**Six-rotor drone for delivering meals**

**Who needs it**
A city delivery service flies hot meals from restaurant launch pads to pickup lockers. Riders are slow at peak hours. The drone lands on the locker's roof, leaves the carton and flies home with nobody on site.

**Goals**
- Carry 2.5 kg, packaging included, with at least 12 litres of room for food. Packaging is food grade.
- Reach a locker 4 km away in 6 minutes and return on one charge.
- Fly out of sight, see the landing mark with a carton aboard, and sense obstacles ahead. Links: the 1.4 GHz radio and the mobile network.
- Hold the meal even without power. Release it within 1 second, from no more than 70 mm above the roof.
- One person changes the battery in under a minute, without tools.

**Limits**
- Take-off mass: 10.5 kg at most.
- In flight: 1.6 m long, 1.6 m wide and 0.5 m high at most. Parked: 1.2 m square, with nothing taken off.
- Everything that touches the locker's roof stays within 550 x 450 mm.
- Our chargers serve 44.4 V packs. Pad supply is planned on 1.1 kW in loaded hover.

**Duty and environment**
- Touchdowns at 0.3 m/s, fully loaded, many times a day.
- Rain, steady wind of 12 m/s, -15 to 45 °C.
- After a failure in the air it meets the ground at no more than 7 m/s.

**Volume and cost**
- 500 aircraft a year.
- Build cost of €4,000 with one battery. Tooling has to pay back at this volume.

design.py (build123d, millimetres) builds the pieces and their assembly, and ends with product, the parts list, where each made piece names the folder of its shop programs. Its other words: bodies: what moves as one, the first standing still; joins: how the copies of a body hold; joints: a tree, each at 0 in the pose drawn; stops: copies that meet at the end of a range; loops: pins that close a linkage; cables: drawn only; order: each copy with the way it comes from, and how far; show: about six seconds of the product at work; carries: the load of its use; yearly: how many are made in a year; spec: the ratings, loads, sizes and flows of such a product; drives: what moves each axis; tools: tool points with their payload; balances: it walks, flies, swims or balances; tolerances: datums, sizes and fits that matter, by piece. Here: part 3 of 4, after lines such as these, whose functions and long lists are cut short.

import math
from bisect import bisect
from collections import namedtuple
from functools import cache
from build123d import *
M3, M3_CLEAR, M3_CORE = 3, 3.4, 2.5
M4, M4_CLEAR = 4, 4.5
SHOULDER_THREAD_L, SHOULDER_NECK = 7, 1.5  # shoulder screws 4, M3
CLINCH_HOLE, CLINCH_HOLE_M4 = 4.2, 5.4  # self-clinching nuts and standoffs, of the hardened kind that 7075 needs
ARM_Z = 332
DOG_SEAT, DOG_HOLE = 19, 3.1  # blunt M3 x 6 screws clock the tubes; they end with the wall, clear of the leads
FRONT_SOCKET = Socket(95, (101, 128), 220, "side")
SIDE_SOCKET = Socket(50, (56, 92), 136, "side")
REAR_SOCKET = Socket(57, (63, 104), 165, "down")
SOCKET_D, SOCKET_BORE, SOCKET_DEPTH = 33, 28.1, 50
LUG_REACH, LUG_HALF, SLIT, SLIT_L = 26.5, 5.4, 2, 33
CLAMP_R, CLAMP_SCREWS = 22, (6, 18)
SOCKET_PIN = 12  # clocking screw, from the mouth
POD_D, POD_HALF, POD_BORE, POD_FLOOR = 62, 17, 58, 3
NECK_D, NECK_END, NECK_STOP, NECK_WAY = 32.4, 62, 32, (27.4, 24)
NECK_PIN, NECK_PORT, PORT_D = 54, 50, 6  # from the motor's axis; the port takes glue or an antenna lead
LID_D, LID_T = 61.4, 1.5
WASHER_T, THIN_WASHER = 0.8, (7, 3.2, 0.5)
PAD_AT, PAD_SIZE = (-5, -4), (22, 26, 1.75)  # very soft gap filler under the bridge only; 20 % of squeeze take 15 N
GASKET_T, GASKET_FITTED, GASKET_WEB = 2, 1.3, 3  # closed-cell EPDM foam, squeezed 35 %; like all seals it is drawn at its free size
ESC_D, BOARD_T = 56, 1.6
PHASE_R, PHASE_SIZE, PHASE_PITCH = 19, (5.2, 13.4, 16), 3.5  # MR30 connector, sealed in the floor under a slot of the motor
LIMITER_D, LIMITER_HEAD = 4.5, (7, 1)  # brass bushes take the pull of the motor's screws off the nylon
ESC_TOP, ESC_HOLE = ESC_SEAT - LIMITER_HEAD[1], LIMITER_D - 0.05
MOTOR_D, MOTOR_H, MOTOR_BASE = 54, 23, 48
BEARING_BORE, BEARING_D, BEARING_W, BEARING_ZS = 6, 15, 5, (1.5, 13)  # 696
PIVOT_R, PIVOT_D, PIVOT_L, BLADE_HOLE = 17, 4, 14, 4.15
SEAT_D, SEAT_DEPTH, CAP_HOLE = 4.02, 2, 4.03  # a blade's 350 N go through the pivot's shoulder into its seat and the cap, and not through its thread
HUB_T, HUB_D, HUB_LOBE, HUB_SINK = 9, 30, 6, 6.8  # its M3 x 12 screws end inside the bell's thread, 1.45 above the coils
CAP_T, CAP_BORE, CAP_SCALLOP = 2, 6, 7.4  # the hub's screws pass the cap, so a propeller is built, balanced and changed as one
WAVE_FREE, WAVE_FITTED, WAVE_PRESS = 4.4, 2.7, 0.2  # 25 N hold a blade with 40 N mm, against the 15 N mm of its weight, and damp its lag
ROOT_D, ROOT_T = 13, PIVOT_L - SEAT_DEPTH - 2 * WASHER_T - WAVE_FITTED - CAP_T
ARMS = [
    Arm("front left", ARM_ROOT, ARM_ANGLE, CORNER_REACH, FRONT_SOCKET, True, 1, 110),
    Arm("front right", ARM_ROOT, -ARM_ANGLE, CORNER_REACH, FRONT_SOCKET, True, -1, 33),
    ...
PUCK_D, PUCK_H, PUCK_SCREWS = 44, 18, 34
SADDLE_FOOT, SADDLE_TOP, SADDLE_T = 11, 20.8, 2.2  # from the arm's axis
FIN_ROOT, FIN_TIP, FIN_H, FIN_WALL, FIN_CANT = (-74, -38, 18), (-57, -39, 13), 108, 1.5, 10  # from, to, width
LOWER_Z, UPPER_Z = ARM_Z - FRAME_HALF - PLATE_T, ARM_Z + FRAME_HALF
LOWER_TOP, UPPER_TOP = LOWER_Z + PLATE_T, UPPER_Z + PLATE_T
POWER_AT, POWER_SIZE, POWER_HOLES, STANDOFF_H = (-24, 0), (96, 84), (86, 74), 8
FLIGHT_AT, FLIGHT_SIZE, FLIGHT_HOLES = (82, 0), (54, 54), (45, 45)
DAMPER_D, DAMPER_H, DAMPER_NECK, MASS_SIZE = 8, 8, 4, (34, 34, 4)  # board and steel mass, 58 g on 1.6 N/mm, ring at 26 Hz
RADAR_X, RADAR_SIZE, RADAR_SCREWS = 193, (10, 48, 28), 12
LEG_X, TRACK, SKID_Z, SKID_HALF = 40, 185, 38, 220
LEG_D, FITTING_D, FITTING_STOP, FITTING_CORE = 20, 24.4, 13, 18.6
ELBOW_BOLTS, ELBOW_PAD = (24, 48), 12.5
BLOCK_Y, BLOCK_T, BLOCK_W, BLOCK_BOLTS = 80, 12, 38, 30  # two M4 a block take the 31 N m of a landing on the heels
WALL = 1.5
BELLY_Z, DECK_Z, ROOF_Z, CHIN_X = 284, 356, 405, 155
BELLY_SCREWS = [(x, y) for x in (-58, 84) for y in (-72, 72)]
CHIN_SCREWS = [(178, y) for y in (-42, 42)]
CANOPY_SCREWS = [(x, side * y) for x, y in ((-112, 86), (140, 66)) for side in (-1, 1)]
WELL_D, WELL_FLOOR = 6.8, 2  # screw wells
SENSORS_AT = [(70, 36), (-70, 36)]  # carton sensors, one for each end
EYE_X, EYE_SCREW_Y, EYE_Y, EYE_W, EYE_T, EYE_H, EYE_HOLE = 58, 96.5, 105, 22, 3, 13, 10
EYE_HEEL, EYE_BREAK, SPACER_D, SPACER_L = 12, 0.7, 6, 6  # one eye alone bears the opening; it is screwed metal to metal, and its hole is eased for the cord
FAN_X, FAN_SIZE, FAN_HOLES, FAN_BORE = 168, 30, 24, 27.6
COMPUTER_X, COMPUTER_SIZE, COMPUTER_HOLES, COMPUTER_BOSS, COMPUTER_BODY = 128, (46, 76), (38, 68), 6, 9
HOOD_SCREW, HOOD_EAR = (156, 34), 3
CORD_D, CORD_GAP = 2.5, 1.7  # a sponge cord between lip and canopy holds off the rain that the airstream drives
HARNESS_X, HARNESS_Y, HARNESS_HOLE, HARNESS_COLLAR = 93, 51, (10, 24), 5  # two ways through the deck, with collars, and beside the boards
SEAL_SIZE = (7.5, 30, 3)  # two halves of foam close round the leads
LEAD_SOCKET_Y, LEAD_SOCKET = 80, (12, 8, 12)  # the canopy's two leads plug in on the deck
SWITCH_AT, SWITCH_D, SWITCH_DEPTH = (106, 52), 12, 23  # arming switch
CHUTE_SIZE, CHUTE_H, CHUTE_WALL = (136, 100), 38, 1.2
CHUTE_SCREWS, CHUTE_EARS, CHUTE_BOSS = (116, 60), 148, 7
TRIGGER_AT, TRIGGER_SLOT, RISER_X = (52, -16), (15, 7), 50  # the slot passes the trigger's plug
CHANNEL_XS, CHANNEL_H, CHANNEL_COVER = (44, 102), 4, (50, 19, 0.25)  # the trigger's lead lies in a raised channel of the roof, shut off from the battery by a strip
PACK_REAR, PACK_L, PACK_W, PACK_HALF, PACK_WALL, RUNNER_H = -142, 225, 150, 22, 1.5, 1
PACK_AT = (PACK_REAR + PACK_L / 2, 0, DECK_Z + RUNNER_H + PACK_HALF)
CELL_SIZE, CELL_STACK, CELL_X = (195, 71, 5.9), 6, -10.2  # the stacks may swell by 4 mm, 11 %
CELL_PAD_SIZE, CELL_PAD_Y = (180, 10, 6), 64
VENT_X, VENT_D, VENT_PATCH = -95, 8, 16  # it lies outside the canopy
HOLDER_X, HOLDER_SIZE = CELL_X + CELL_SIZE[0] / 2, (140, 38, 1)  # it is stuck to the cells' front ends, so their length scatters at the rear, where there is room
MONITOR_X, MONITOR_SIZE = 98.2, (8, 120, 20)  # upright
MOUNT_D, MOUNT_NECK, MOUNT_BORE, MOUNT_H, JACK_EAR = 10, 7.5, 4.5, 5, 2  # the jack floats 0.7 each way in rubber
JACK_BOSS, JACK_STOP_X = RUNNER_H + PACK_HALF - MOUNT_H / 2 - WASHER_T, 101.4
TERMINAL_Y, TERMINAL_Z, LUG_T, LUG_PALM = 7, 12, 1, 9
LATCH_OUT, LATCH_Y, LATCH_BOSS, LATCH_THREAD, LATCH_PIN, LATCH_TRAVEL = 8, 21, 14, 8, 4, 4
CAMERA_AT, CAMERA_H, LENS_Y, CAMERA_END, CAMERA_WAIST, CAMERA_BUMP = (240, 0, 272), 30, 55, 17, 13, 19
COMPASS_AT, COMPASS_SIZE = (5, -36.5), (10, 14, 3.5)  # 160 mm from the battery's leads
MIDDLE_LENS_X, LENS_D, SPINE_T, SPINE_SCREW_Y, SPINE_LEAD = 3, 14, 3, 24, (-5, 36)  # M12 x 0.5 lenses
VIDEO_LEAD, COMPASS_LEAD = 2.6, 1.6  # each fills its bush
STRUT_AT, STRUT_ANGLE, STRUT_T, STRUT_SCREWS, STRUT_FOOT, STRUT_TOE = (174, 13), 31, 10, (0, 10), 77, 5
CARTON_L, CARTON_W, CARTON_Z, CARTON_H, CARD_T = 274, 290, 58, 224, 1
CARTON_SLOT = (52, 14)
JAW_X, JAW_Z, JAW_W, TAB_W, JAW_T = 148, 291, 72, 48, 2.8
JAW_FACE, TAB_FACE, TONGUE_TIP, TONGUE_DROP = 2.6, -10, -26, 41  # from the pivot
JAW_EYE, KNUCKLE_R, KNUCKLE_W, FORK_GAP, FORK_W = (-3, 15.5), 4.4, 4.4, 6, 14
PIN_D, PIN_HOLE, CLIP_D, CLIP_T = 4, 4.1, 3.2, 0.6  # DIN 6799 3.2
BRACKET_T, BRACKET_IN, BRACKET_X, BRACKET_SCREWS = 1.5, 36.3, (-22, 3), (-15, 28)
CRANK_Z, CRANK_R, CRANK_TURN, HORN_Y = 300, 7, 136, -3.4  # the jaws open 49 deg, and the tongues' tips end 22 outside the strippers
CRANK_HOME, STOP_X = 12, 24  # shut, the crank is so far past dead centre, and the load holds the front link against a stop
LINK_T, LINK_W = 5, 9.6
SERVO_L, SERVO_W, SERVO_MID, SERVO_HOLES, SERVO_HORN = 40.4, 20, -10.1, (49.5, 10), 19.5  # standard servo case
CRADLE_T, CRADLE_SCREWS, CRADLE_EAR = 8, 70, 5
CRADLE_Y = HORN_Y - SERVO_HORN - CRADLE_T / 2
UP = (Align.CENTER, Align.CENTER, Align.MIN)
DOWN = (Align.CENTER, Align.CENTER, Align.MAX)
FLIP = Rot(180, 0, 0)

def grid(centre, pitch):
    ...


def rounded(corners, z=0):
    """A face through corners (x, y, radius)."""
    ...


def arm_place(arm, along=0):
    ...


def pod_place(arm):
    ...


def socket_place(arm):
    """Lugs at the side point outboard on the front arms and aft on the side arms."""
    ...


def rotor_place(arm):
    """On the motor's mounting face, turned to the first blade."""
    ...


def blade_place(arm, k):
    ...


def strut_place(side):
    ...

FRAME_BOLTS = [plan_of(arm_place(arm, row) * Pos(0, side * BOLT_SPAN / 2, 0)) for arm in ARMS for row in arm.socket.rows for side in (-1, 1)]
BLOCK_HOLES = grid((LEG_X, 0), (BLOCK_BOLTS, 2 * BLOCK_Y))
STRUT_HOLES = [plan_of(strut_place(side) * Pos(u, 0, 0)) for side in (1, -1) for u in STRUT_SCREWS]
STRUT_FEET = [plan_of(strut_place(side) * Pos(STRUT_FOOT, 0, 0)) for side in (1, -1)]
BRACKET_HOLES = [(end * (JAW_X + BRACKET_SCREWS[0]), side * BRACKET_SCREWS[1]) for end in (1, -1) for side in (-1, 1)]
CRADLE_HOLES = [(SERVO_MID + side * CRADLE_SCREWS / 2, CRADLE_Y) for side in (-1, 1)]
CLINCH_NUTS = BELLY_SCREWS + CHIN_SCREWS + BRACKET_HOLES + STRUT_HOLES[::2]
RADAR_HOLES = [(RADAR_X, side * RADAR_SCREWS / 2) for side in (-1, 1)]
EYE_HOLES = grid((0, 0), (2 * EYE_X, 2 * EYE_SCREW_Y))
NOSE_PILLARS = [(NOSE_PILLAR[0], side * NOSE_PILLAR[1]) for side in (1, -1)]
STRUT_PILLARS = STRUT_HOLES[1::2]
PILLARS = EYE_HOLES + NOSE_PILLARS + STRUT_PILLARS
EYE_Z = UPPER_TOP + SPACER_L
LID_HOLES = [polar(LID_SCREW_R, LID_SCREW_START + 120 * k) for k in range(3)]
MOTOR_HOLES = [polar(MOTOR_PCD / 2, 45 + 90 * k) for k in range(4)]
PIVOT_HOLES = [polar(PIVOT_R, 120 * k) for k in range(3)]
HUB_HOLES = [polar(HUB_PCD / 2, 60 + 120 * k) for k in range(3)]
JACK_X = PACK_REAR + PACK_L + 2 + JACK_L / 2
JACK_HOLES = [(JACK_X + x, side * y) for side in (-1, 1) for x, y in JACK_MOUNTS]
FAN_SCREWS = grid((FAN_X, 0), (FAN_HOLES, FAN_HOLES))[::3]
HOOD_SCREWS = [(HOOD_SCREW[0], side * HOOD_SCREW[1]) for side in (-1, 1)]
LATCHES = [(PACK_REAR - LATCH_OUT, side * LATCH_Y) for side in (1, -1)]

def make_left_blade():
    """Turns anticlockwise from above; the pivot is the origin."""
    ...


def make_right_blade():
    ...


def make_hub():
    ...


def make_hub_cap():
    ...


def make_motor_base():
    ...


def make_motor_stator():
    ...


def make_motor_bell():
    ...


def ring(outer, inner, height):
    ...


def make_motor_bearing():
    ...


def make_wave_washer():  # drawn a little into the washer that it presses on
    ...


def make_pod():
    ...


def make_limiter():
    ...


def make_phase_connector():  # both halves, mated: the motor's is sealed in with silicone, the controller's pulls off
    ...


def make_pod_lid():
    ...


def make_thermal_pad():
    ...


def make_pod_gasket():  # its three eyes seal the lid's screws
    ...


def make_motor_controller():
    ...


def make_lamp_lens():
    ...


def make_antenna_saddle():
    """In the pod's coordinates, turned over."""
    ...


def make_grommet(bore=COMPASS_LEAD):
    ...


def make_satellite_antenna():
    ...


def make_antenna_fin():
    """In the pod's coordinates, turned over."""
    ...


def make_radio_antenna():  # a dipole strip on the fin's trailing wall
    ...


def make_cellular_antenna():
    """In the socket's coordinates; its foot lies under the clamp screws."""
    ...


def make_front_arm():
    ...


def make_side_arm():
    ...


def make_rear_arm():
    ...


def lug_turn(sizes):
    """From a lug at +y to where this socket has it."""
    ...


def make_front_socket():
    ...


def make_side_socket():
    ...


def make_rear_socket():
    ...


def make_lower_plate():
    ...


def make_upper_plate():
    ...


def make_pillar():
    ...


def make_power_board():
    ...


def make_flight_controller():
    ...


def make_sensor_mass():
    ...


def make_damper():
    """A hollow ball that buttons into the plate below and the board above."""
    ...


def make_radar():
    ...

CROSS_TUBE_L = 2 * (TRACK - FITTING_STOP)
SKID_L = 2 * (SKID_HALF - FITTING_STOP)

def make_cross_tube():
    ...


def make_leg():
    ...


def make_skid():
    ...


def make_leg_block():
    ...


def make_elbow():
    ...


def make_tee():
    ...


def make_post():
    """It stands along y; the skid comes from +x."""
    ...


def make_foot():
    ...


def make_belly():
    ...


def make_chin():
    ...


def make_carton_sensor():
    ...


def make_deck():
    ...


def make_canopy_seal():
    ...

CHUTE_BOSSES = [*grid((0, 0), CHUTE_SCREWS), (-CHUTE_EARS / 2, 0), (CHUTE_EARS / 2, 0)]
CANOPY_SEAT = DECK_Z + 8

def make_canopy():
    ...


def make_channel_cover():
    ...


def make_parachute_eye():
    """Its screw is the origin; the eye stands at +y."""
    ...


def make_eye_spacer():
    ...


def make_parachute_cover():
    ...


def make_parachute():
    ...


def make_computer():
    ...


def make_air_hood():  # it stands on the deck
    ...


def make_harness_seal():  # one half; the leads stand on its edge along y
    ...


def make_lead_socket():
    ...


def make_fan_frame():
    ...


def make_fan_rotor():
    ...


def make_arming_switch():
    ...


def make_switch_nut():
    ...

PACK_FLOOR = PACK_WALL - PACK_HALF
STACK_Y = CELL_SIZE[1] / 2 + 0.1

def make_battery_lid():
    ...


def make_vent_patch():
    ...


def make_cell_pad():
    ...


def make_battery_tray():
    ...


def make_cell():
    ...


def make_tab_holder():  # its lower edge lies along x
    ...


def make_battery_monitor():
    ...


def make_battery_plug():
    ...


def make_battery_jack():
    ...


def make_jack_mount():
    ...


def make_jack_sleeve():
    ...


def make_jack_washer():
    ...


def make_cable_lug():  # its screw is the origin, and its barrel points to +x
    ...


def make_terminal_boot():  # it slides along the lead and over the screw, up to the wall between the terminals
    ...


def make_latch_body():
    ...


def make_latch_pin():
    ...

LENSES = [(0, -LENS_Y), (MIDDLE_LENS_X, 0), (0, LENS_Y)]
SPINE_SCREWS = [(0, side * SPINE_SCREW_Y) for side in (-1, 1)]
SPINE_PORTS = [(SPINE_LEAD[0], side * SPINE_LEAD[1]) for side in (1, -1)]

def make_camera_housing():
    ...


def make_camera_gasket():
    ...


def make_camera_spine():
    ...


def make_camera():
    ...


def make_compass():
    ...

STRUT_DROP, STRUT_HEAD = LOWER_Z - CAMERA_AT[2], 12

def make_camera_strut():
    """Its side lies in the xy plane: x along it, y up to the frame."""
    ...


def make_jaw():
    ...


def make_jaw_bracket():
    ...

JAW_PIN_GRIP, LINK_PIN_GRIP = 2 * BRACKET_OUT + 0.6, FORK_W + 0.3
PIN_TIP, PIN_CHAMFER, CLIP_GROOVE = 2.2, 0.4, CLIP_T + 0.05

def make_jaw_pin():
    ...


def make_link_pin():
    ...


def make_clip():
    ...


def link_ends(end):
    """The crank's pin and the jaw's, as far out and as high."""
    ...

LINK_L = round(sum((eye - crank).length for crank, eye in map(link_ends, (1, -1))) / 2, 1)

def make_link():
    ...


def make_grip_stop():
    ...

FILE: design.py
def cradle_outline():
    """From the middle of the servo's case, turned over: y up to the frame."""
    top, low = LOWER_Z - CRANK_Z, -SERVO_W / 2
    half = [(SERVO_L / 2 + 0.3, SERVO_W / 2 + 1.2, 1.6), (SERVO_L / 2 + 0.3, low, 1), (SERVO_L / 2 + 9, low, 1), (SERVO_L / 2 + 9, top - CRADLE_EAR, 2), (CRADLE_SCREWS / 2 + 4.5, top - CRADLE_EAR, 1), (CRADLE_SCREWS / 2 + 4.5, top, 1)]
    return rounded([*half, *((-x, y, r) for x, y, r in reversed(half))])


@cache
def make_servo_cradle():
    with BuildPart() as cradle:
        with BuildSketch():
            add(cradle_outline())
            with GridLocations(*SERVO_HOLES, 2, 2):
                Circle(M3 / 2, mode=Mode.SUBTRACT)
        extrude(amount=CRADLE_T / 2, both=True)
        with Locations(*[Location((side * CRADLE_SCREWS / 2, LOWER_Z - CRANK_Z, 0), (-90, 0, 0)) for side in (-1, 1)]):
            Hole(M3 / 2, CRADLE_EAR + 1)
    return cradle.part


@cache
def make_servo():
    with BuildPart() as case:
        with Locations((SERVO_MID, 0, -26.7)):
            Box(SERVO_L, SERVO_W, 36.7, align=UP)
        fillet(case.edges().filter_by(Axis.Z), 1)
        with BuildSketch():
            with Locations((SERVO_MID, 0)):
                RectangleRounded(54.5, SERVO_W, 1.6)
                with GridLocations(*SERVO_HOLES, 2, 2):
                    Circle(2.2, mode=Mode.SUBTRACT)
        extrude(amount=2.5)
        with Locations((0, 0, 10)):
            Cylinder(6.5, 1.6, align=UP)
        with Locations((0, 0, 5)):
            Cylinder(3, 7, align=UP, mode=Mode.SUBTRACT)
    return case.part

@cache
def make_servo_crank():  # output shaft with its disc horn
    with BuildPart() as crank:
        with Locations((0, 0, SERVO_HORN)):
            Cylinder(2.95, SERVO_HORN - 5.05, align=DOWN)
            Cylinder(10, SHOULDER_THREAD_L, align=DOWN)
            with PolarLocations(CRANK_R, 2):
                Cylinder(M3 / 2, SHOULDER_THREAD_L, align=DOWN, mode=Mode.SUBTRACT)
    return crank.part


# ---- Carton; the middle of its bottom is the origin
# Its bottom locks: the end walls' flaps meet along the diagonal, each with a tongue over the other, and the side walls' flaps are glued under them

FOLD_R = CARD_T  # inside radius
FOLD_OUT = FOLD_R + CARD_T
GLUE_LINE = (150, 12, 0.2)
LAYER = CARD_T + GLUE_LINE[2]
FLAP_IN, GLUE_TAB, TUCK, TUCK_W, FLAP_GAP = 4, 25, 18, 200, 1.2
DUST_FLAP = 70  # they stiffen the slotted walls
LOCK_SPAN, LOCK_ROOT, LOCK_L, LOCK_TILT = (2, 110), 7, 32, 10  # along the diagonal, and back from it; the tongue's length and rise
SIDE_FLAP = [(-47, -61, 200), (72, 62, 22), (122, -53, 200)]  # the right wall's, from the rear
WALL_FOOT, WALL_TOP = FOLD_OUT + LAYER, CARTON_H - FOLD_OUT - LAYER
SLOT_TOP = JAW_Z - TONGUE_DROP - CARTON_Z
LOCK_CORNER = (CARTON_L / 2 - FOLD_OUT, CARTON_W / 2 - FLAP_IN)
DIAGONAL = Rot(0, 0, math.degrees(math.atan2(*LOCK_CORNER[::-1])))


def lock_flap():
    """The front wall's bottom flap, without its tongue."""
    (x, y), (start, end) = LOCK_CORNER, LOCK_SPAN
    with BuildSketch() as flap:
        add(rounded([(x, -y, 0), (x, y, 0), (x - 1, y - 2, 0), (4 - x, 3 - y, 0), (4 - x, -y, 0)]))
        with Locations(DIAGONAL * Pos((start + end) / 2, -LOCK_ROOT)):
            Rectangle(end - start + 2 * FLAP_GAP, LOCK_L, align=(Align.CENTER, Align.MIN), mode=Mode.SUBTRACT)
    return flap.face()


def lock_tongue():
    """Flat, from its crease along x."""
    start, end = LOCK_SPAN
    return rounded([(start, 0, 0), (end, 0, 0), (end - 8, LOCK_L, 8), (start + 2, LOCK_L, 8)])


def side_flap():
    x, y = CARTON_L / 2 - FLAP_IN, CARTON_W / 2 - FOLD_OUT
    return rounded([(x, -y, 0), (x, 2 - y, 0), *SIDE_FLAP[::-1], (-x, 1 - y, 0), (-x, -y, 0)])


def lid_flap():
    x, y, hinge = CARTON_L / 2, CARTON_W / 2 - FOLD_OUT, CARTON_L / 2 - FLAP_IN
    half = [(TUCK_W / 2, LAYER - y, 0), (TUCK_W / 2, LAYER + 1 - y, 0), (x, LAYER + 1 - y, 0), (x, y - 1, 0), (hinge, y - 1, 0), (hinge, y, 0)]
    return rounded([*half, *((-u, v, r) for u, v, r in reversed(half))])


def fold(plane, corner, ways, legs, width):
    """A crease of 90 degrees: its outer corner, the ways of its two legs in the plane, and their lengths."""
    (u, v), (p, q), (a, b) = corner, ways, legs
    section = rounded([(u, v, FOLD_OUT), (u + p * a, v, 0), (u + p * a, v + q * CARD_T, 0), (u + p * CARD_T, v + q * CARD_T, FOLD_R), (u + p * CARD_T, v + q * b, 0), (u, v + q * b, 0)])
    return Solid.extrude(plane.offset(-width / 2) * section, plane.z_dir * width)


@cache
def make_carton():
    x, y = CARTON_L / 2, CARTON_W / 2
    with BuildPart() as carton:
        with BuildSketch(Plane.XY.offset(WALL_FOOT)):  # four walls and the glue tab
            outer = [(x - FOLD_OUT, -y, 0), (-x, -y, FOLD_OUT), (-x, y, FOLD_OUT), (x, y, FOLD_OUT), (x, LAYER - y, FOLD_OUT), (x - GLUE_TAB, LAYER - y, 0)]
            inward = [(0, 1), (1, 1), (1, -1), (-1, -1), (-1, 1), (0, 1)]
            add(rounded(outer + [(u + p * CARD_T, v + q * CARD_T, r and FOLD_R) for (u, v, r), (p, q) in zip(outer, inward)][::-1]))
        extrude(amount=WALL_TOP - WALL_FOOT, dir=(0, 0, 1))
        for turn in (0, 180):
            add([solid.rotate(Axis.Z, turn) for solid in (
                fold(Plane.XZ, (x, LAYER), (-1, 1), (FOLD_OUT, FOLD_OUT), CARTON_W - 2 * FLAP_IN), Solid.extrude(Pos(0, 0, LAYER) * lock_flap(), (0, 0, CARD_T)),
                DIAGONAL * Pos(0, -LOCK_ROOT, LAYER) * Rot(LOCK_TILT, 0, 0) * Solid.extrude(lock_tongue(), (0, 0, CARD_T)),
                fold(Plane.YZ, (-y, 0), (1, 1), (FOLD_OUT, WALL_FOOT), CARTON_L - 2 * FLAP_IN), Solid.extrude(side_flap(), (0, 0, CARD_T)),
                fold(Plane.XZ, (x, CARTON_H - LAYER), (-1, -1), (DUST_FLAP, FOLD_OUT), CARTON_W - 2 * FLAP_IN))])
        add(fold(Plane.YZ, (y, CARTON_H), (-1, -1), (FOLD_OUT, FOLD_OUT + LAYER), CARTON_L - 2 * FLAP_IN))
        add(Solid.extrude(Pos(0, 0, CARTON_H) * lid_flap(), (0, 0, -CARD_T)))
        add(fold(Plane.YZ, (LAYER - y, CARTON_H), (1, -1), (FOLD_OUT, TUCK), TUCK_W))
        with Locations((0, 0, SLOT_TOP)):
            Box(2 * CARTON_L, *CARTON_SLOT, align=DOWN, mode=Mode.SUBTRACT)  # for the jaws' tongues
    return carton.part


@cache
def make_glue_line():
    with BuildPart() as glue:
        Box(*GLUE_LINE, align=UP)
    return glue.part


# ---- Standard parts

def nut(flats, height, thread):
    with BuildPart() as piece:
        with BuildSketch():
            RegularPolygon(flats / 2, 6, major_radius=False)
            Circle(thread / 2, mode=Mode.SUBTRACT)
        extrude(amount=height)
    return piece.part


@cache
def make_lock_nut():
    with BuildPart() as piece:
        add(nut(5.5, 2.4, M3))
        add(ring(5.2, M3, 4))
    return piece.part


@cache
def make_screw(kind, length):
    """M3 or 2.9, unless its kind says M4. The face that bears is the origin; the shank points to -z."""
    shank, head = {"button": (1.5, [(2.85, 0), (2.85, 0.4), (2.2, 1.2), (1.4, 1.65), (0, 1.65)]), "cap": (1.5, [(2.75, 0), (2.75, 2.7), (2.5, 3), (0, 3)]),
                   "pan": (1.45, [(2.75, 0), (2.75, 1.4), (1.8, 2.4), (0, 2.4)]), "sunk": (1.5, [(3.35, 0), (0, 0)]),
                   "button M4": (2, [(3.8, 0), (3.8, 0.5), (3, 1.5), (1.7, 2.2), (0, 2.2)])}[kind]
    neck, tip = (-1.85 if kind == "sunk" else 0), (2.3 if kind == "pan" else 0.35)
    with BuildPart() as screw:
        with BuildSketch(Plane.XZ):
            Polygon((0, -length), (shank - tip / 2, -length), (shank, tip - length), (shank, neck), *head, align=None)
        revolve()
        with BuildSketch(Plane.XY.offset(head[-1][1])):
            RegularPolygon(1.25 if kind in ("cap", "button M4") else 1, 6, major_radius=False)
        extrude(amount=-1.1, mode=Mode.SUBTRACT)
    return screw.part


@cache
def make_shoulder_screw(length):
    """The shoulder seats on z = 0."""
    with BuildPart() as screw:
        with Locations((0, 0, -SHOULDER_NECK)):
            Cylinder(M3 / 2, SHOULDER_THREAD_L - SHOULDER_NECK, align=DOWN)
        Cylinder(1.1, SHOULDER_NECK, align=DOWN)
        Cylinder(PIVOT_D / 2, length, align=UP)
        with Locations((0, 0, length)):
            Cylinder(3.5, 3, align=UP)
        with BuildSketch(Plane.XY.offset(length + 3)):
            RegularPolygon(1, 6, major_radius=False)
        extrude(amount=-1.5, mode=Mode.SUBTRACT)
    return screw.part


@cache
def make_washer():
    return ring(9, 4.3, WASHER_T)


@cache
def make_thin_washer():
    return ring(*THIN_WASHER)


@cache
def make_clinch_nut(thread=M3):
    body, height, shank = {M3: (6.3, 1.5, CLINCH_HOLE), M4: (7.9, 2, CLINCH_HOLE_M4)}[thread]
    with BuildPart() as piece:
        Cylinder(body / 2, height, align=UP)
        Cylinder(shank / 2, 0.9, align=DOWN)
        Hole(thread / 2)
    return piece.part


@cache
def make_standoff():
    return ring(CLINCH_HOLE, M3, STANDOFF_H)


# ---- Places

FRONT, SIDE, REAR = ([arm for arm in ARMS if arm.socket == sizes] for sizes in (FRONT_SOCKET, SIDE_SOCKET, REAR_SOCKET))
SIDES = ENDS = (1, -1)
LID_Z = -POD_HALF
HUB_TOP = MOTOR_H + HUB_T
CAP_Z = HUB_TOP - SEAT_DEPTH + PIVOT_L - CAP_T
POWER_Z = LOWER_Z + STANDOFF_H
FLIGHT_Z = LOWER_TOP + DAMPER_H
CAMERA = Pos(*CAMERA_AT)
PACK = Pos(*PACK_AT)
FAN = Pos(FAN_X, 0, DECK_Z + 10) * FLIP  # it blows up from the hull, over the computer and out past the battery
SERVO = Location((0, HORN_Y - SERVO_HORN, CRANK_Z), (-90, 0, 0))
CRANK = SERVO * Rot(0, 0, -CRANK_HOME)
JACK = Pos(JACK_X, 0, PACK_AT[2])
CARTON = Pos(0, 0, CARTON_Z)
TO_LEFT = Rot(-90, 0, 0)  # +z to +y
TO_FRONT = Rot(0, 90, 0)  # +z to +x
ELBOW_HOLES = [side * (TRACK - bolt) for side in SIDES for bolt in ELBOW_BOLTS]
TERMINALS = [JACK * Pos(0, side * TERMINAL_Y, TERMINAL_Z) * Rot(0, 0, side * 90) for side in SIDES]
MOUNT_Z = DECK_Z + JACK_BOSS + WASHER_T
GLUE_LINES = [Plane((CARTON_L / 2 - GLUE_TAB / 2 - 1.5, CARD_T - CARTON_W / 2, CARTON_H / 2), x_dir=(0, 0, 1), z_dir=(0, 1, 0)).location,
              *(Rot(0, 0, turn) * Pos(40, -70, CARD_T) * DIAGONAL for turn in (0, 180))]


def at(points, z, turn=Location()):
    return [Pos(x, y, z) * turn for x, y, *_ in points]


def tube_place(arm):
    return arm_place(arm, arm.socket.mouth - SOCKET_DEPTH) * (FLIP if arm.hangs else Location())


def fin_place(arm):
    """The fins lean toward the centre line."""
    return pod_place(arm) * Rot(180 + math.copysign(FIN_CANT, arm.heading), 0, 0)


def puck_place(arm):
    return pod_place(arm) * FLIP * Pos(-NECK_PORT, 0, SADDLE_TOP)


def clamp_places(arm, z):
    return [socket_place(arm) * lug_turn(arm.socket) * Pos(-x, CLAMP_R, z) for x in CLAMP_SCREWS]


def seal_place(side, end):
    """Two of the four halves lie turned over."""
    middle = Plane((HARNESS_X, side * HARNESS_Y, DECK_Z + HARNESS_COLLAR + SEAL_SIZE[2] / 2), x_dir=(end, 0, 0), z_dir=(0, 0, side * end))
    return middle.location * Pos(0, 0, -SEAL_SIZE[2] / 2)


def jaw_place(end):
    return Location((end * JAW_X, 0, JAW_Z), (0, 0, 90 - 90 * end))


def link_place(end):
    crank, eye = link_ends(end)
    middle, run = (crank + eye) / 2, eye - crank
    return Rot(0, 0, 90 - 90 * end) * Pos(middle.X, LINK_T / 2, middle.Y) * Rot(90, 0, math.degrees(math.atan2(run.Y, run.X))) * Pos(-LINK_L / 2, 0, 0)


def crank_pin_place(end):
    return CRANK * Pos(end * CRANK_R, 0, SERVO_HORN)


def pin_place(end, x, z):
    return jaw_place(end) * Pos(x, 0, z) * TO_LEFT


PINS = [(pin_place(end, *spot), grip) for spot, grip in (((0, 0), JAW_PIN_GRIP), (JAW_EYE, LINK_PIN_GRIP)) for end in ENDS]

if __name__ == "__main__":
    assembly = Compound(children=[
        Location((0, 0, LOWER_Z)) * make_lower_plate(),  # Lower plate-1
        Location((0, 0, UPPER_Z)) * make_upper_plate(),  # Upper plate-1
        *[socket_place(arm) * make_front_socket() for arm in FRONT],  # Front socket
        *[socket_place(arm) * make_side_socket() for arm in SIDE],  # Side socket
        *[socket_place(arm) * make_rear_socket() for arm in REAR],  # Rear socket
        *[Location((LEG_X, side * BLOCK_Y, ARM_Z), (90, 0, 0)) * make_leg_block() for side in SIDES],  # Leg block
        *[place * make_screw("cap", 35) for place in at(FRAME_BOLTS, UPPER_TOP)],  # Frame bolt
        *[place * make_standoff() for place in at(FRAME_BOLTS, LOWER_Z)],  # Frame nut
        *[place * make_screw("button M4", 40) for place in at(BLOCK_HOLES, UPPER_TOP)],  # Block bolt
        *[place * make_clinch_nut(M4) for place in at(BLOCK_HOLES, LOWER_Z, FLIP)],  # Block nut
        *[place * make_clinch_nut() for place in at(CLINCH_NUTS, LOWER_TOP)],  # Clinch nut
        *[place * make_pillar() for place in at(PILLARS, ARM_Z)],  # Pillar
        *[place * make_screw("button", 6) for place in at(EYE_HOLES + NOSE_PILLARS, LOWER_Z, FLIP) + at(NOSE_PILLARS + STRUT_PILLARS, UPPER_TOP)],  # Pillar screw
        *[place * make_standoff() for place in at(grid(POWER_AT, POWER_HOLES), LOWER_Z)],  # Standoff
        Location((*POWER_AT, POWER_Z)) * make_power_board(),  # Power board-1
        *[place * make_screw("button", 6) for place in at(grid(POWER_AT, POWER_HOLES), POWER_Z + BOARD_T)],  # Board screw
        *[place * make_damper() for place in at(grid(FLIGHT_AT, FLIGHT_HOLES), LOWER_TOP)],  # Damper
        Location((*FLIGHT_AT, FLIGHT_Z)) * make_flight_controller(),  # Flight controller-1
        Location((*FLIGHT_AT, FLIGHT_Z - MASS_SIZE[2])) * make_sensor_mass(),  # Sensor mass-1
        Location((RADAR_X, 0, LOWER_TOP)) * make_radar(),  # Radar-1
        *[place * make_screw("button", 6) for place in at(RADAR_HOLES, LOWER_Z, FLIP)],  # Radar screw

        *[tube_place(arm) * make_front_arm() for arm in FRONT],  # Front arm
        *[tube_place(arm) * make_side_arm() for arm in SIDE],  # Side arm
        *[tube_place(arm) * make_rear_arm() for arm in REAR],  # Rear arm
        *[place * make_screw("cap", 18) for arm in FRONT for place in clamp_places(arm, LUG_HALF + 2)],  # Front clamp screw
        *[place * make_screw("cap", 16) for arm in SIDE + REAR for place in clamp_places(arm, LUG_HALF)],  # Clamp screw
        *[place * FLIP * make_lock_nut() for arm in ARMS for place in clamp_places(arm, -LUG_HALF)],  # Clamp nut
        *[socket_place(arm) * Pos(-SOCKET_PIN, 0, DOG_SEAT) * make_screw("button", 6) for arm in ARMS],  # Root screw
        *[socket_place(arm) * make_cellular_antenna() for arm in FRONT],  # Cellular antenna
        *[pod_place(arm) * make_pod() for arm in ARMS],  # Pod
        *[pod_place(arm) * Pos(-NECK_PIN, 0, DOG_SEAT) * make_screw("button", 6) for arm in ARMS],  # Neck screw
        *[pod_place(arm) * make_lamp_lens() for arm in REAR],  # Green lens
        *[pod_place(arm) * make_lamp_lens() for arm in FRONT + SIDE],  # Smoked lens
        *[pod_place(arm) * Pos(0, 0, ESC_TOP - BOARD_T) * make_motor_controller() for arm in ARMS],  # Motor controller
        *[pod_place(arm) * place * make_limiter() for arm in ARMS for place in at(LID_HOLES, ESC_TOP, FLIP)],  # Lid limiter
        *[pod_place(arm) * Pos(*PAD_AT, LID_Z + LID_T) * make_thermal_pad() for arm in ARMS],  # Thermal pad
        *[pod_place(arm) * Pos(0, 0, LID_Z + LID_T) * make_pod_gasket() for arm in ARMS],  # Pod gasket
        *[pod_place(arm) * Pos(0, 0, LID_Z) * make_pod_lid() for arm in ARMS],  # Pod lid
        *[pod_place(arm) * place * make_screw("pan", 16) for arm in ARMS for place in at(LID_HOLES, LID_Z, FLIP)],  # Lid screw
        *[place * make_grommet() for place in [pod_place(arm) * FLIP * Pos(-NECK_PORT, 0, NECK_D / 2) for arm in SIDE + REAR] + [CAMERA * Pos(*SPINE_PORTS[1])]],  # Grommet
        *[pod_place(arm) * FLIP * make_antenna_saddle() for arm in SIDE],  # Antenna saddle
        *[puck_place(arm) * make_satellite_antenna() for arm in SIDE],  # Satellite antenna
        *[puck_place(arm) * Pos(0, side * PUCK_SCREWS / 2, -SADDLE_T) * FLIP * make_screw("button", 6) for arm in SIDE for side in SIDES],  # Antenna screw
        *[fin_place(arm) * make_antenna_fin() for arm in REAR],  # Antenna fin
        *[fin_place(arm) * make_radio_antenna() for arm in REAR],  # Radio antenna

        *[pod_place(arm) * Pos(0, 0, POD_HALF) * make_motor_base() for arm in ARMS],  # Motor base
        *[pod_place(arm) * Pos(0, 0, POD_HALF) * make_motor_stator() for arm in ARMS],  # Motor stator
        *[pod_place(arm) * Pos(0, 0, POD_HALF + z) * make_motor_bearing() for arm in ARMS for z in BEARING_ZS],  # Motor bearing
        *[rotor_place(arm) * make_motor_bell() for arm in ARMS],  # Motor bell
        *[pod_place(arm) * place * make_limiter() for arm in ARMS for place in at(MOTOR_HOLES, POD_HALF - POD_FLOOR)],  # Limiter
        *[pod_place(arm) * place * make_screw("button", 8) for arm in ARMS for place in at(MOTOR_HOLES, POD_HALF - POD_FLOOR - LIMITER_HEAD[1], FLIP)],  # Motor screw
        *[pod_place(arm) * Pos(PHASE_R, 0, POD_HALF) * make_phase_connector() for arm in ARMS],  # Phase connector
        *[rotor_place(arm) * Pos(0, 0, MOTOR_H) * make_hub() for arm in ARMS],  # Hub
        *[rotor_place(arm) * place * make_screw("sunk", 12) for arm in ARMS for place in at(HUB_HOLES, HUB_TOP - 0.05)],  # Hub screw
        *[blade_place(arm, k) * make_left_blade() for arm in ARMS if arm.turn > 0 for k in range(3)],  # Left blade
        *[blade_place(arm, k) * make_right_blade() for arm in ARMS if arm.turn < 0 for k in range(3)],  # Right blade
        *[rotor_place(arm) * place * make_washer() for arm in ARMS for z in (HUB_TOP, HUB_TOP + WASHER_T + ROOT_T) for place in at(PIVOT_HOLES, z)],  # Blade washer
        *[rotor_place(arm) * place * make_wave_washer() for arm in ARMS for place in at(PIVOT_HOLES, CAP_Z - WAVE_FITTED - WAVE_PRESS)],  # Wave washer
        *[rotor_place(arm) * Pos(0, 0, CAP_Z) * make_hub_cap() for arm in ARMS],  # Hub cap
        *[rotor_place(arm) * place * make_shoulder_screw(PIVOT_L) for arm in ARMS for place in at(PIVOT_HOLES, HUB_TOP - SEAT_DEPTH)],  # Blade pivot

        Location((LEG_X, -CROSS_TUBE_L / 2, ARM_Z), (0, 0, 90)) * Rot(90, 0, 0) * make_cross_tube(),  # Cross tube-1
        *[Plane((LEG_X, side * TRACK, ARM_Z), x_dir=(0, -side, 0), z_dir=(side, 0, 0)).location * make_elbow() for side in SIDES],  # Elbow
        *[Pos(LEG_X + ELBOW_PAD, y, ARM_Z) * TO_FRONT * make_screw("button", 30) for y in ELBOW_HOLES],  # Elbow bolt
        *[Pos(LEG_X - ELBOW_PAD, y, ARM_Z) * TO_FRONT * FLIP * make_lock_nut() for y in ELBOW_HOLES],  # Elbow nut
        *[Location((LEG_X, side * TRACK, ARM_Z - FITTING_STOP), (0, 90, 0)) * make_leg() for side in SIDES],  # Leg
        *[Location((LEG_X, side * TRACK, SKID_Z), (90, 0, 0)) * make_tee() for side in SIDES],  # Tee
        *[Location((LEG_X - SKID_L / 2, side * TRACK, SKID_Z)) * make_skid() for side in SIDES],  # Skid
        *[Plane((LEG_X + end * SKID_HALF, side * TRACK, SKID_Z), x_dir=(-end, 0, 0), z_dir=(0, end, 0)).location * make_post() for side in SIDES for end in ENDS],  # Post
        *[Location((LEG_X + end * SKID_HALF, side * TRACK, 0)) * make_foot() for side in SIDES for end in ENDS],  # Foot

        Location((SERVO_MID, CRADLE_Y, CRANK_Z), (90, 0, 0)) * make_servo_cradle(),  # Servo cradle-1
        *[place * make_screw("button", 6) for place in at(CRADLE_HOLES, LOWER_TOP)],  # Cradle screw
        SERVO * make_servo(),  # Servo-1
        CRANK * make_servo_crank(),  # Servo crank-1
        *[SERVO * place * make_thin_washer() for place in at(grid((SERVO_MID, 0), SERVO_HOLES), 2.5)],  # Servo washer
        *[SERVO * place * make_screw("button", 8) for place in at(grid((SERVO_MID, 0), SERVO_HOLES), 2.5 + THIN_WASHER[2])],  # Servo screw
        *[crank_pin_place(end) * make_washer() for end in ENDS],  # Crank washer
        *[crank_pin_place(end) * make_shoulder_screw(6) for end in ENDS],  # Crank pin
        *[link_place(end) * make_link() for end in ENDS],  # Link
        Location((STOP_X, 0, LOWER_Z - THIN_WASHER[2])) * make_thin_washer(),  # Stop washer-1
        Location((STOP_X, 0, LOWER_Z - THIN_WASHER[2] - SPACER_L)) * make_grip_stop(),  # Grip stop-1
        Location((STOP_X, 0, LOWER_TOP)) * make_screw("button", 6),  # Stop screw-1
        *[jaw_place(end) * make_jaw_bracket() for end in ENDS],  # Jaw bracket
        *[place * make_screw("button", 6) for place in at(BRACKET_HOLES, LOWER_Z - BRACKET_T, FLIP)],  # Bracket screw
        *[jaw_place(end) * make_jaw() for end in ENDS],  # Jaw
        *[place * make_jaw_pin() for place, _ in PINS[:2]],  # Jaw pin
        *[place * make_link_pin() for place, _ in PINS[2:]],  # Link pin
        *[place * Pos(0, 0, side * (grip + CLIP_GROOVE) / 2 - CLIP_T / 2) * Rot(0, 0, -90) * make_clip() for place, grip in PINS for side in SIDES],  # Clip

        Location() * make_belly(),  # Belly-1
        Location() * make_chin(),  # Chin-1
        *[place * make_screw("button", 6) for place in at(BELLY_SCREWS + CHIN_SCREWS, LOWER_Z - WELL_FLOOR, FLIP)],  # Belly screw
        *[place * make_carton_sensor() for place in at(SENSORS_AT, BELLY_Z + WALL)],  # Carton sensor
        *[strut_place(side) * Rot(90, 0, 0) * make_camera_strut() for side in SIDES],  # Camera strut
        *[place * make_screw("button", 20) for place in at(STRUT_HOLES, LOWER_Z - STRUT_HEAD, FLIP)],  # Strut bolt
        *[place * make_screw("button", 8) for place in at(STRUT_FEET, CAMERA_AT[2] + STRUT_TOE)],  # Strut screw
        CAMERA * Pos(0, 0, -SPINE_T) * make_camera_spine(),  # Camera spine-1
        CAMERA * Pos(*SPINE_PORTS[0]) * make_grommet(VIDEO_LEAD),  # Video grommet-1
        CAMERA * Pos(0, 0, -SPINE_T - GASKET_T) * make_camera_gasket(),  # Camera gasket-1
        *[CAMERA * place * make_camera() for place in at(LENSES, -SPINE_T)],  # Camera
        CAMERA * Pos(*COMPASS_AT, -SPINE_T) * make_compass(),  # Compass-1
        CAMERA * make_camera_housing(),  # Camera housing-1
        *[CAMERA * place * make_screw("pan", 9.5) for place in at(SPINE_SCREWS, 0)],  # Spine screw

        Location() * make_deck(),  # Deck-1
        *[place * make_eye_spacer() for place in at(EYE_HOLES, UPPER_TOP)],  # Eye spacer
        *[Location((x, y, EYE_Z), (0, 0, 180 * (y < 0))) * make_parachute_eye() for x, y in EYE_HOLES],  # Parachute eye
        *[place * make_screw("cap", 16) for place in at(EYE_HOLES, EYE_Z + EYE_T)],  # Eye screw
        *[seal_place(side, end) * make_harness_seal() for side in SIDES for end in ENDS],  # Harness seal
        Location() * make_canopy_seal(),  # Canopy seal-1
        *[Location((HARNESS_X, side * LEAD_SOCKET_Y, DECK_Z)) * make_lead_socket() for side in SIDES],  # Lead socket
        Location((COMPUTER_X, 0, DECK_Z + COMPUTER_BOSS)) * make_computer(),  # Computer-1
        JACK * make_battery_jack(),  # Battery jack-1
        *[place * make_jack_mount() for place in at(JACK_HOLES, MOUNT_Z)],  # Jack mount
        *[place * make_jack_sleeve() for place in at(JACK_HOLES, DECK_Z + JACK_BOSS)],  # Jack sleeve
        *[place * make_jack_washer() for place in at(JACK_HOLES, MOUNT_Z + MOUNT_H)],  # Jack washer
        *[place * make_screw("pan", 16) for place in at(JACK_HOLES, MOUNT_Z + MOUNT_H + WASHER_T)],  # Jack screw
        *[place * make_cable_lug() for place in TERMINALS],  # Cable lug
        *[place * Pos(0, 0, LUG_T) * make_screw("button M4", 6) for place in TERMINALS],  # Terminal screw
        *[place * make_terminal_boot() for place in TERMINALS],  # Terminal boot
        *[place * make_screw("pan", 9.5) for place in at(grid((COMPUTER_X, 0), COMPUTER_HOLES), DECK_Z + COMPUTER_BOSS + 2)],  # Deck screw
        FAN * make_fan_frame(),  # Fan frame-1
        FAN * make_fan_rotor(),  # Fan rotor-1
        *[place * make_screw("pan", 16) for place in at(FAN_SCREWS, DECK_Z + 10)],  # Fan screw
        Location((0, 0, DECK_Z)) * make_air_hood(),  # Air hood-1
        *[place * make_screw("pan", 9.5) for place in at(HOOD_SCREWS, DECK_Z + HOOD_EAR)],  # Hood screw
        Location() * make_canopy(),  # Canopy-1
        Location((CHANNEL_XS[0] - 6 + CHANNEL_COVER[0] / 2, TRIGGER_AT[1], ROOF_Z - WALL)) * make_channel_cover(),  # Channel cover-1
        *[place * make_screw("pan", 9.5) for place in at(CANOPY_SCREWS, CANOPY_SEAT + WELL_FLOOR)],  # Canopy screw
        Location((*SWITCH_AT, ROOF_Z)) * make_arming_switch(),  # Arming switch-1

        Location((*SWITCH_AT, ROOF_Z - WALL - 3)) * make_switch_nut(),  # Switch nut-1
        Location((0, 0, ROOF_Z + CHUTE_BOSS)) * make_parachute(),  # Parachute-1
        *[place * make_screw("pan", 9.5) for place in at(CHUTE_BOSSES[:4], ROOF_Z + CHUTE_BOSS + 2)],  # Parachute screw
        Location((0, 0, ROOF_Z)) * make_parachute_cover(),  # Parachute cover-1
        *[place * make_screw("pan", 9.5) for place in at(CHUTE_BOSSES[4:], ROOF_Z + CHUTE_BOSS + CHUTE_WALL)],  # Cover screw

        PACK * make_battery_tray(),  # Battery tray-1
        PACK * make_battery_lid(),  # Battery lid-1
        *[PACK * Pos(CELL_X, side * STACK_Y, PACK_FLOOR + k * CELL_SIZE[2]) * make_cell() for k in range(CELL_STACK) for side in SIDES],  # Cell
        PACK * Plane.YZ.offset(HOLDER_X).location * Pos(0, PACK_FLOOR) * make_tab_holder(),  # Tab holder-1
        *[PACK * Pos(CELL_X, side * CELL_PAD_Y, PACK_FLOOR + CELL_STACK * CELL_SIZE[2]) * make_cell_pad() for side in SIDES],  # Cell pad
        PACK * Pos(VENT_X, 0, PACK_HALF) * make_vent_patch(),  # Vent patch-1
        PACK * Pos(MONITOR_X, 0, PACK_FLOOR) * make_battery_monitor(),  # Battery monitor-1
        PACK * Pos(PACK_L / 2, 0, 0) * make_battery_plug(),  # Battery plug-1
        *[place * make_latch_body() for place in at(LATCHES, PACK_AT[2])],  # Latch body
        *[place * make_latch_pin() for place in at(LATCHES, PACK_AT[2])],  # Latch pin

        CARTON * make_carton(),  # Carton-1
        *[CARTON * place * make_glue_line() for place in GLUE_LINES],  # Glue line
    ])


def copies(piece, *numbers):
    """Names of copies: those numbers, or with one range all in it."""
    return [f"{piece}-{n}" for number in numbers for n in (number if isinstance(number, range) else [number])]


def first(piece, count):
    return copies(piece, range(1, count + 1))


def share(piece, arm, each=1):
    """An arm's copies of a piece that every arm has."""
    return copies(piece, range(ARMS.index(arm) * each + 1, (ARMS.index(arm) + 1) * each + 1))


def own(kind, arm):
    """An arm's copy of its socket or tube."""
    name, group = next((name, group) for name, group in (("Front", FRONT), ("Side", SIDE), ("Rear", REAR)) if arm in group)
    return f"{name} {kind}-{group.index(arm) + 1}"


def lens_of(arm):
    return f"Green lens-{REAR.index(arm) + 1}" if arm in REAR else f"Smoked lens-{(FRONT + SIDE).index(arm) + 1}"


def blades_of(arm):
    n = [other for other in ARMS if other.turn == arm.turn].index(arm)
    return copies("Left blade" if arm.turn > 0 else "Right blade", range(3 * n + 1, 3 * n + 4))


def point(place, *local):
    return [round(v, 3) for v in (place * Pos(*(local or (0, 0, 0)))).position]


def way(place, *local):
    return [round(b - a, 5) for a, b in zip(place.position, (place * Pos(*local)).position)]


def put(names, direction=None, travel=40, **more):
    return {"put": [names] if isinstance(names, str) else names, **({"from": list(direction), "travel": travel} if direction else {}), **more}


def tapped(places, start, end, d=M3, pitch=0.5):
    return [{"male": False, "d": d, "pitch": pitch, "from": [x, y, start], "to": [x, y, end]} for x, y in places]


def made(name, material, finish, folder=None, **more):
    return {name: {"folder": folder or name.lower().replace(" ", "_"), "material": material, "finish": finish, **more}}


def unit(name, material, finish, grams, **more):
    return {"bought": name, "material": material, "finish": finish, "grams": grams, **more}


def standard(name):
    return {"bought": name, "material": "stainless steel", "finish": "black"}


ABOVE, BELOW, LEFT = (0, 0, 1), (0, 0, -1), (0, 1, 0)
NYLON, SHELL, CARBON, ALLOY, SHEET = "PA6-GF30", "ASA", "aluminium 7075-T6", "aluminium 6061-T6", "aluminium 5052-H32"
BLACK, DARK, YELLOW, ANODISED = "#1c1c20 plastic", "#2b2b30 plastic", "#f2b10c plastic", "black anodised"
MOTOR = "brushless outrunner motor 5008, 150 KV, 44 V, 15 A, two 696 bearings"
SERVO_UNIT = "hobby servo standard 60 g, digital, 180 deg, 2 N m at 6.8 V, with position lead and aluminium disc horn"
FAN_UNIT = "axial fan with brushless motor, 30 x 30 x 10, 12 V 0.07 A, 7 m3/h"
PLUNGER = "index plunger M8x1, pin 4, travel 4, thread 21 long, knob 14, no rest position"
SHOULDER_THREAD = [{"male": True, "d": M3, "pitch": 0.5, "from": [0, 0, -SHOULDER_NECK], "to": [0, 0, -SHOULDER_THREAD_L]}]

PIECES = {
    **made("Lower plate", CARBON, ANODISED), **made("Upper plate", CARBON, ANODISED), **made("Pillar", ALLOY, ANODISED),
    **made("Front socket", NYLON, BLACK), **made("Side socket", NYLON, BLACK), **made("Rear socket", NYLON, BLACK),
    **made("Front arm", CARBON, ANODISED), **made("Side arm", CARBON, ANODISED), **made("Rear arm", CARBON, ANODISED),
    **made("Pod", NYLON, BLACK), **made("Pod lid", SHEET, ANODISED), **made("Thermal pad", "silicone", "grey rubber"), **made("Pod gasket", "foam", "black rubber"),
    **made("Green lens", "PC", "#19c95a plastic", "lamp_lens"), **made("Smoked lens", "PC", DARK, "lamp_lens"),
    **made("Antenna saddle", SHELL, BLACK), **made("Antenna fin", SHELL, DARK),
    **made("Hub", ALLOY, ANODISED), **made("Hub cap", ALLOY, ANODISED), **made("Left blade", NYLON, BLACK), **made("Right blade", NYLON, BLACK),
    **made("Motor controller", "FR4", "green"), **made("Power board", "FR4", "green"), **made("Flight controller", "FR4", "green"),
    **made("Leg block", ALLOY, ANODISED), **made("Cross tube", CARBON, ANODISED), **made("Leg", CARBON, ANODISED), **made("Skid", CARBON, ANODISED),
    **made("Elbow", NYLON, BLACK), **made("Tee", NYLON, BLACK), **made("Post", NYLON, BLACK), **made("Foot", "rubber EPDM", "black rubber"),
    **made("Servo cradle", ALLOY, ANODISED), **made("Link", "acetal (POM)", BLACK), **made("Jaw bracket", SHEET, ANODISED), **made("Jaw", NYLON, DARK),
    **made("Jaw pin", "stainless steel 303", "stainless steel"), **made("Link pin", "stainless steel 303", "stainless steel"),
    **made("Belly", SHELL, DARK), **made("Chin", SHELL, YELLOW), **made("Deck", SHELL, DARK), **made("Canopy", SHELL, YELLOW),
    **made("Parachute eye", SHEET, ANODISED), **made("Parachute cover", SHELL, "#b9bac0 plastic"),
    **made("Camera strut", ALLOY, ANODISED), **made("Camera spine", ALLOY, ANODISED), **made("Camera housing", SHELL, DARK), **made("Camera gasket", "foam", "black rubber"),
    **made("Battery tray", "PC-ABS V0", DARK), **made("Battery lid", "PC-ABS V0", DARK), **made("Tab holder", "PC V0", BLACK),
    **made("Air hood", SHELL, DARK), **made("Harness seal", "foam", "black rubber"), **made("Cell pad", "foam", "black rubber"),
    **made("Sensor mass", "stainless steel 304", "stainless steel"),
    **made("Carton", "card", "#e2b83a paint"),  # food board with a rainproof film
    "Motor base": unit(MOTOR, "aluminium", ANODISED, 17, threads=tapped(MOTOR_HOLES, 0, 4)),
    "Motor stator": unit(MOTOR, "copper on silicon steel", "copper", 63),
    "Motor bearing": unit(MOTOR, "steel", "steel", 4),
    "Motor bell": unit(MOTOR, "aluminium, steel and magnets", ANODISED, 47, threads=tapped(HUB_HOLES, MOTOR_H, MOTOR_H - 4)),
    "Servo": unit(SERVO_UNIT, "pa6, glass-filled", BLACK, 58.8),
    "Servo crank": unit(SERVO_UNIT, "aluminium", "aluminium", 7, threads=tapped([(CRANK_R, 0), (-CRANK_R, 0)], SERVO_HORN, SERVO_HORN - SHOULDER_THREAD_L)),
    "Fan frame": unit(FAN_UNIT, "pbt", BLACK, 5.2), "Fan rotor": unit(FAN_UNIT, "pbt", DARK, 3.6),
    "Latch body": unit(PLUNGER, "stainless steel", "stainless steel", 7, threads=[{"male": True, "d": LATCH_THREAD, "pitch": 1, "from": [0, 0, 0], "to": [0, 0, 1 - PACK_HALF]}]),
    "Latch pin": unit(PLUNGER, "stainless steel, plastic knob", BLACK, 5),
    "Cell": unit("lithium polymer pouch cell 5971195, 3.7 V, 11 Ah, 10 C", "lithium cell", "aluminium", 174),
    "Battery monitor": unit("12S battery protection and monitor module, 80 A, with fuse, pre-charge, thermistor and CAN", "FR4", "green", 40),
    "Battery plug": unit("blind-mate battery plug, 2 x 80 A and 6 signal contacts", "pa6", BLACK, 11),
    "Battery jack": unit("blind-mate battery socket, 2 x 80 A with M4 terminals, and 6 signal contacts", "pa6", BLACK, 14, threads=tapped([(0, side * TERMINAL_Y) for side in SIDES], TERMINAL_Z, TERMINAL_Z - 6.5, M4, 0.7)),
    "Jack mount": unit("rubber grommet 10 x 5, bore 4.5, for a 7.5 hole", "rubber EPDM", "black rubber", 0.3),
    "Jack sleeve": unit("flanged brass eyelet for grommets, M3 x 5, outside 4.5, flange 9", "brass", "brass", 0.7),
    "Jack washer": unit("large washer ISO 7093 M3, 9 x 0.8", "stainless steel", "stainless steel", 0.35),
    "Cable lug": unit("crimp cable lug 6 mm2, M4, straight", "copper", "tin", 3),
    "Terminal boot": unit("insulating terminal boot for an M4 lug, 6 mm2", "rubber EPDM", "black rubber", 0.7),
    "Vent patch": unit("self-adhesive vent and burst membrane 16 on a polyester backing, lifts at 0.05 bar", "polyester", "white plastic", 0.1),
    "Canopy seal": unit(f"closed-cell EPDM sponge cord {CORD_D}, 0.4 m", "foam", "black rubber", 0.8),
    "Channel cover": unit("self-adhesive polycarbonate tape 19 x 0.25, 50 long", "PC", BLACK, 0.3),
    "Lead socket": unit("latching wire-to-wire connector, JST GH, with adhesive foot", "pa6", "white plastic", 1.2),
    "Phase connector": unit("MR30 keyed three-pole connector pair, 15 A", "pa6", YELLOW, 2.2),
    "Compass": unit("three-axis compass module with CAN, 5 V 0.2 W", "FR4", "green", 1),
    "Glue line": unit("hot-melt glue, food grade", "eva", "white plastic", 0.3),
    "Computer": unit("vision computer module with LTE modem, data radio and heat sink, 12 V 15 W", "aluminium", ANODISED, 105),
    "Radar": unit("millimetre-wave radar module 77 GHz, 5 V 2.5 W", "pbt", DARK, 22, threads=tapped([(0, side * RADAR_SCREWS / 2) for side in SIDES], 0, 6)),
    "Camera": unit("global-shutter camera module with sealed M12 lens, 5 V 0.5 W", "aluminium and glass", "#101018 plastic", 9),
    "Carton sensor": unit("reflective optical proximity sensor, 5 V", "pbt", BLACK, 3),
    "Satellite antenna": unit("RTK satellite antenna puck 44 x 18", "asa", DARK, 26, threads=tapped([(0, side * PUCK_SCREWS / 2) for side in SIDES], 0, 6)),
    "Radio antenna": unit("adhesive dipole antenna strip 76 x 4, 1.4 GHz", "FR4", "green", 1),
    "Cellular antenna": unit("LTE blade antenna with two-hole foot", "asa", DARK, 5),
    "Parachute": unit("press-packed annular drone parachute 2.2 m2, 6 m/s, with gas ejector, trigger and its own cell, for 10 kg", "nylon cloth", "orange fabric", 260),
    "Arming switch": unit("panel push button 12 mm, latching, flush, IP67, two poles, 2 A", "stainless steel 304", "stainless steel", 5.8, threads=[{"male": True, "d": SWITCH_D, "pitch": 0.75, "from": [0, 0, 0], "to": [0, 0, -12]}]),
    "Switch nut": unit("panel nut M12x0.75", "brass", "nickel", 1, threads=tapped([(0, 0)], 0, 3, SWITCH_D, 0.75)),
    **{name: unit(f"split flanged cable bush for a 6 hole, bore {bore}", "rubber EPDM", "black rubber", 0.15) for name, bore in (("Grommet", COMPASS_LEAD), ("Video grommet", VIDEO_LEAD))},
    "Damper": unit("hollow silicone damping ball 8 x 8 for 4 holes, 30 Shore A, 0.4 N/mm", "silicone", "black rubber", 0.3),
    **{name: unit("headed compression limiter M3 x 3, knurled, outside 4.5", "brass", "brass", 0.45) for name in ("Limiter", "Lid limiter")},
    "Wave washer": unit(f"crest-to-crest wave spring washer 5 x 8 x 0.25, 5 turns, free height {WAVE_FREE}, 25 N at {WAVE_FITTED}", "stainless spring steel 301", "stainless steel", 0.3, flexible=True),
    "Eye spacer": unit("aluminium round spacer M3 x 6, plain, outside 6", "aluminium", "aluminium", 0.33),
    "Grip stop": unit("aluminium round spacer M3 x 6, tapped, outside 6", "aluminium", "aluminium", 0.35, threads=tapped([(0, 0)], SPACER_L, 0)),
    "Blade pivot": unit("shoulder screw 4 x 14, M3, 12.9, nickel-plated", "steel", "nickel", 2.5, threads=SHOULDER_THREAD),
    "Crank pin": unit("shoulder screw 4 x 6, M3, A2-70", "stainless steel", "stainless steel", 1.7, threads=SHOULDER_THREAD),
    "Blade washer": {"bought": "NYLON M4", "finish": BLACK}, "Crank washer": {"bought": "NYLON M4"},
    "Servo washer": standard("ISO7089 M3"), "Stop washer": standard("ISO7089 M3"), "Clip": standard("DIN6799 3.2"),
    "Clamp nut": standard("ISO10511 M3"), "Elbow nut": standard("ISO10511 M3"),
    **{name: {"bought": size, "material": "stainless steel", "finish": "stainless steel"}
       for name, size in (("Frame nut", "STANDOFF M3x8"), ("Block nut", "CLINCH M4"), ("Clinch nut", "CLINCH M3"), ("Standoff", "STANDOFF M3x8"))},
    "Frame bolt": standard("ISO4762 M3x35"), "Front clamp screw": standard("ISO4762 M3x18"), "Clamp screw": standard("ISO4762 M3x16"),
    "Eye screw": standard("ISO4762 M3x16"), "Hub screw": standard("ISO10642 M3x12"),
    "Block bolt": standard("ISO7380 M4x40"), "Terminal screw": standard("ISO7380 M4x6"), "Elbow bolt": standard("ISO7380 M3x30"), "Strut bolt": standard("ISO7380 M3x20"),
    **{f"{name} screw": standard("ISO7380 M3x8") for name in ("Servo", "Strut", "Motor")},
    **{f"{name} screw": standard("ISO7380 M3x6") for name in ("Board", "Radar", "Antenna", "Cradle", "Bracket", "Belly", "Pillar", "Root", "Neck", "Stop")},
    **{f"{name} screw": standard("TAPPING 2.9x9.5") for name in ("Spine", "Deck", "Canopy", "Parachute", "Cover", "Hood")},
    **{f"{name} screw": standard("TAPPING 2.9x16") for name in ("Lid", "Jack", "Fan")}}

JAW_NAMES = ("front", "rear")
BODIES = {
    "frame": ["Lower plate-1"],
    **{f"{arm.name} rotor": [*share("Motor bell", arm), *share("Hub", arm), *share("Hub screw", arm, 3), *share("Blade washer", arm, 6), *share("Wave washer", arm, 3),
                             *share("Hub cap", arm), *share("Blade pivot", arm, 3)] for arm in ARMS},
    **{f"{arm.name} blade {k + 1}": [blade] for arm in ARMS for k, blade in enumerate(blades_of(arm))},
    "crank": ["Servo crank-1", *first("Crank washer", 2), *first("Crank pin", 2)],
    **{f"{name} link": [f"Link-{n}"] for n, name in enumerate(JAW_NAMES, 1)},
    **{f"{name} jaw": [f"Jaw-{n}", f"Link pin-{n}", *copies("Clip", 2 * n + 3, 2 * n + 4)] for n, name in enumerate(JAW_NAMES, 1)},
    "fan": ["Fan rotor-1"],
    "battery": ["Battery tray-1", "Battery lid-1", *first("Cell", 2 * CELL_STACK), "Tab holder-1", *first("Cell pad", 2), "Vent patch-1", "Battery monitor-1", "Battery plug-1", *first("Latch body", 2)],
    "left latch": ["Latch pin-1"], "right latch": ["Latch pin-2"],
    "carton": ["Carton-1", *first("Glue line", 3)]}
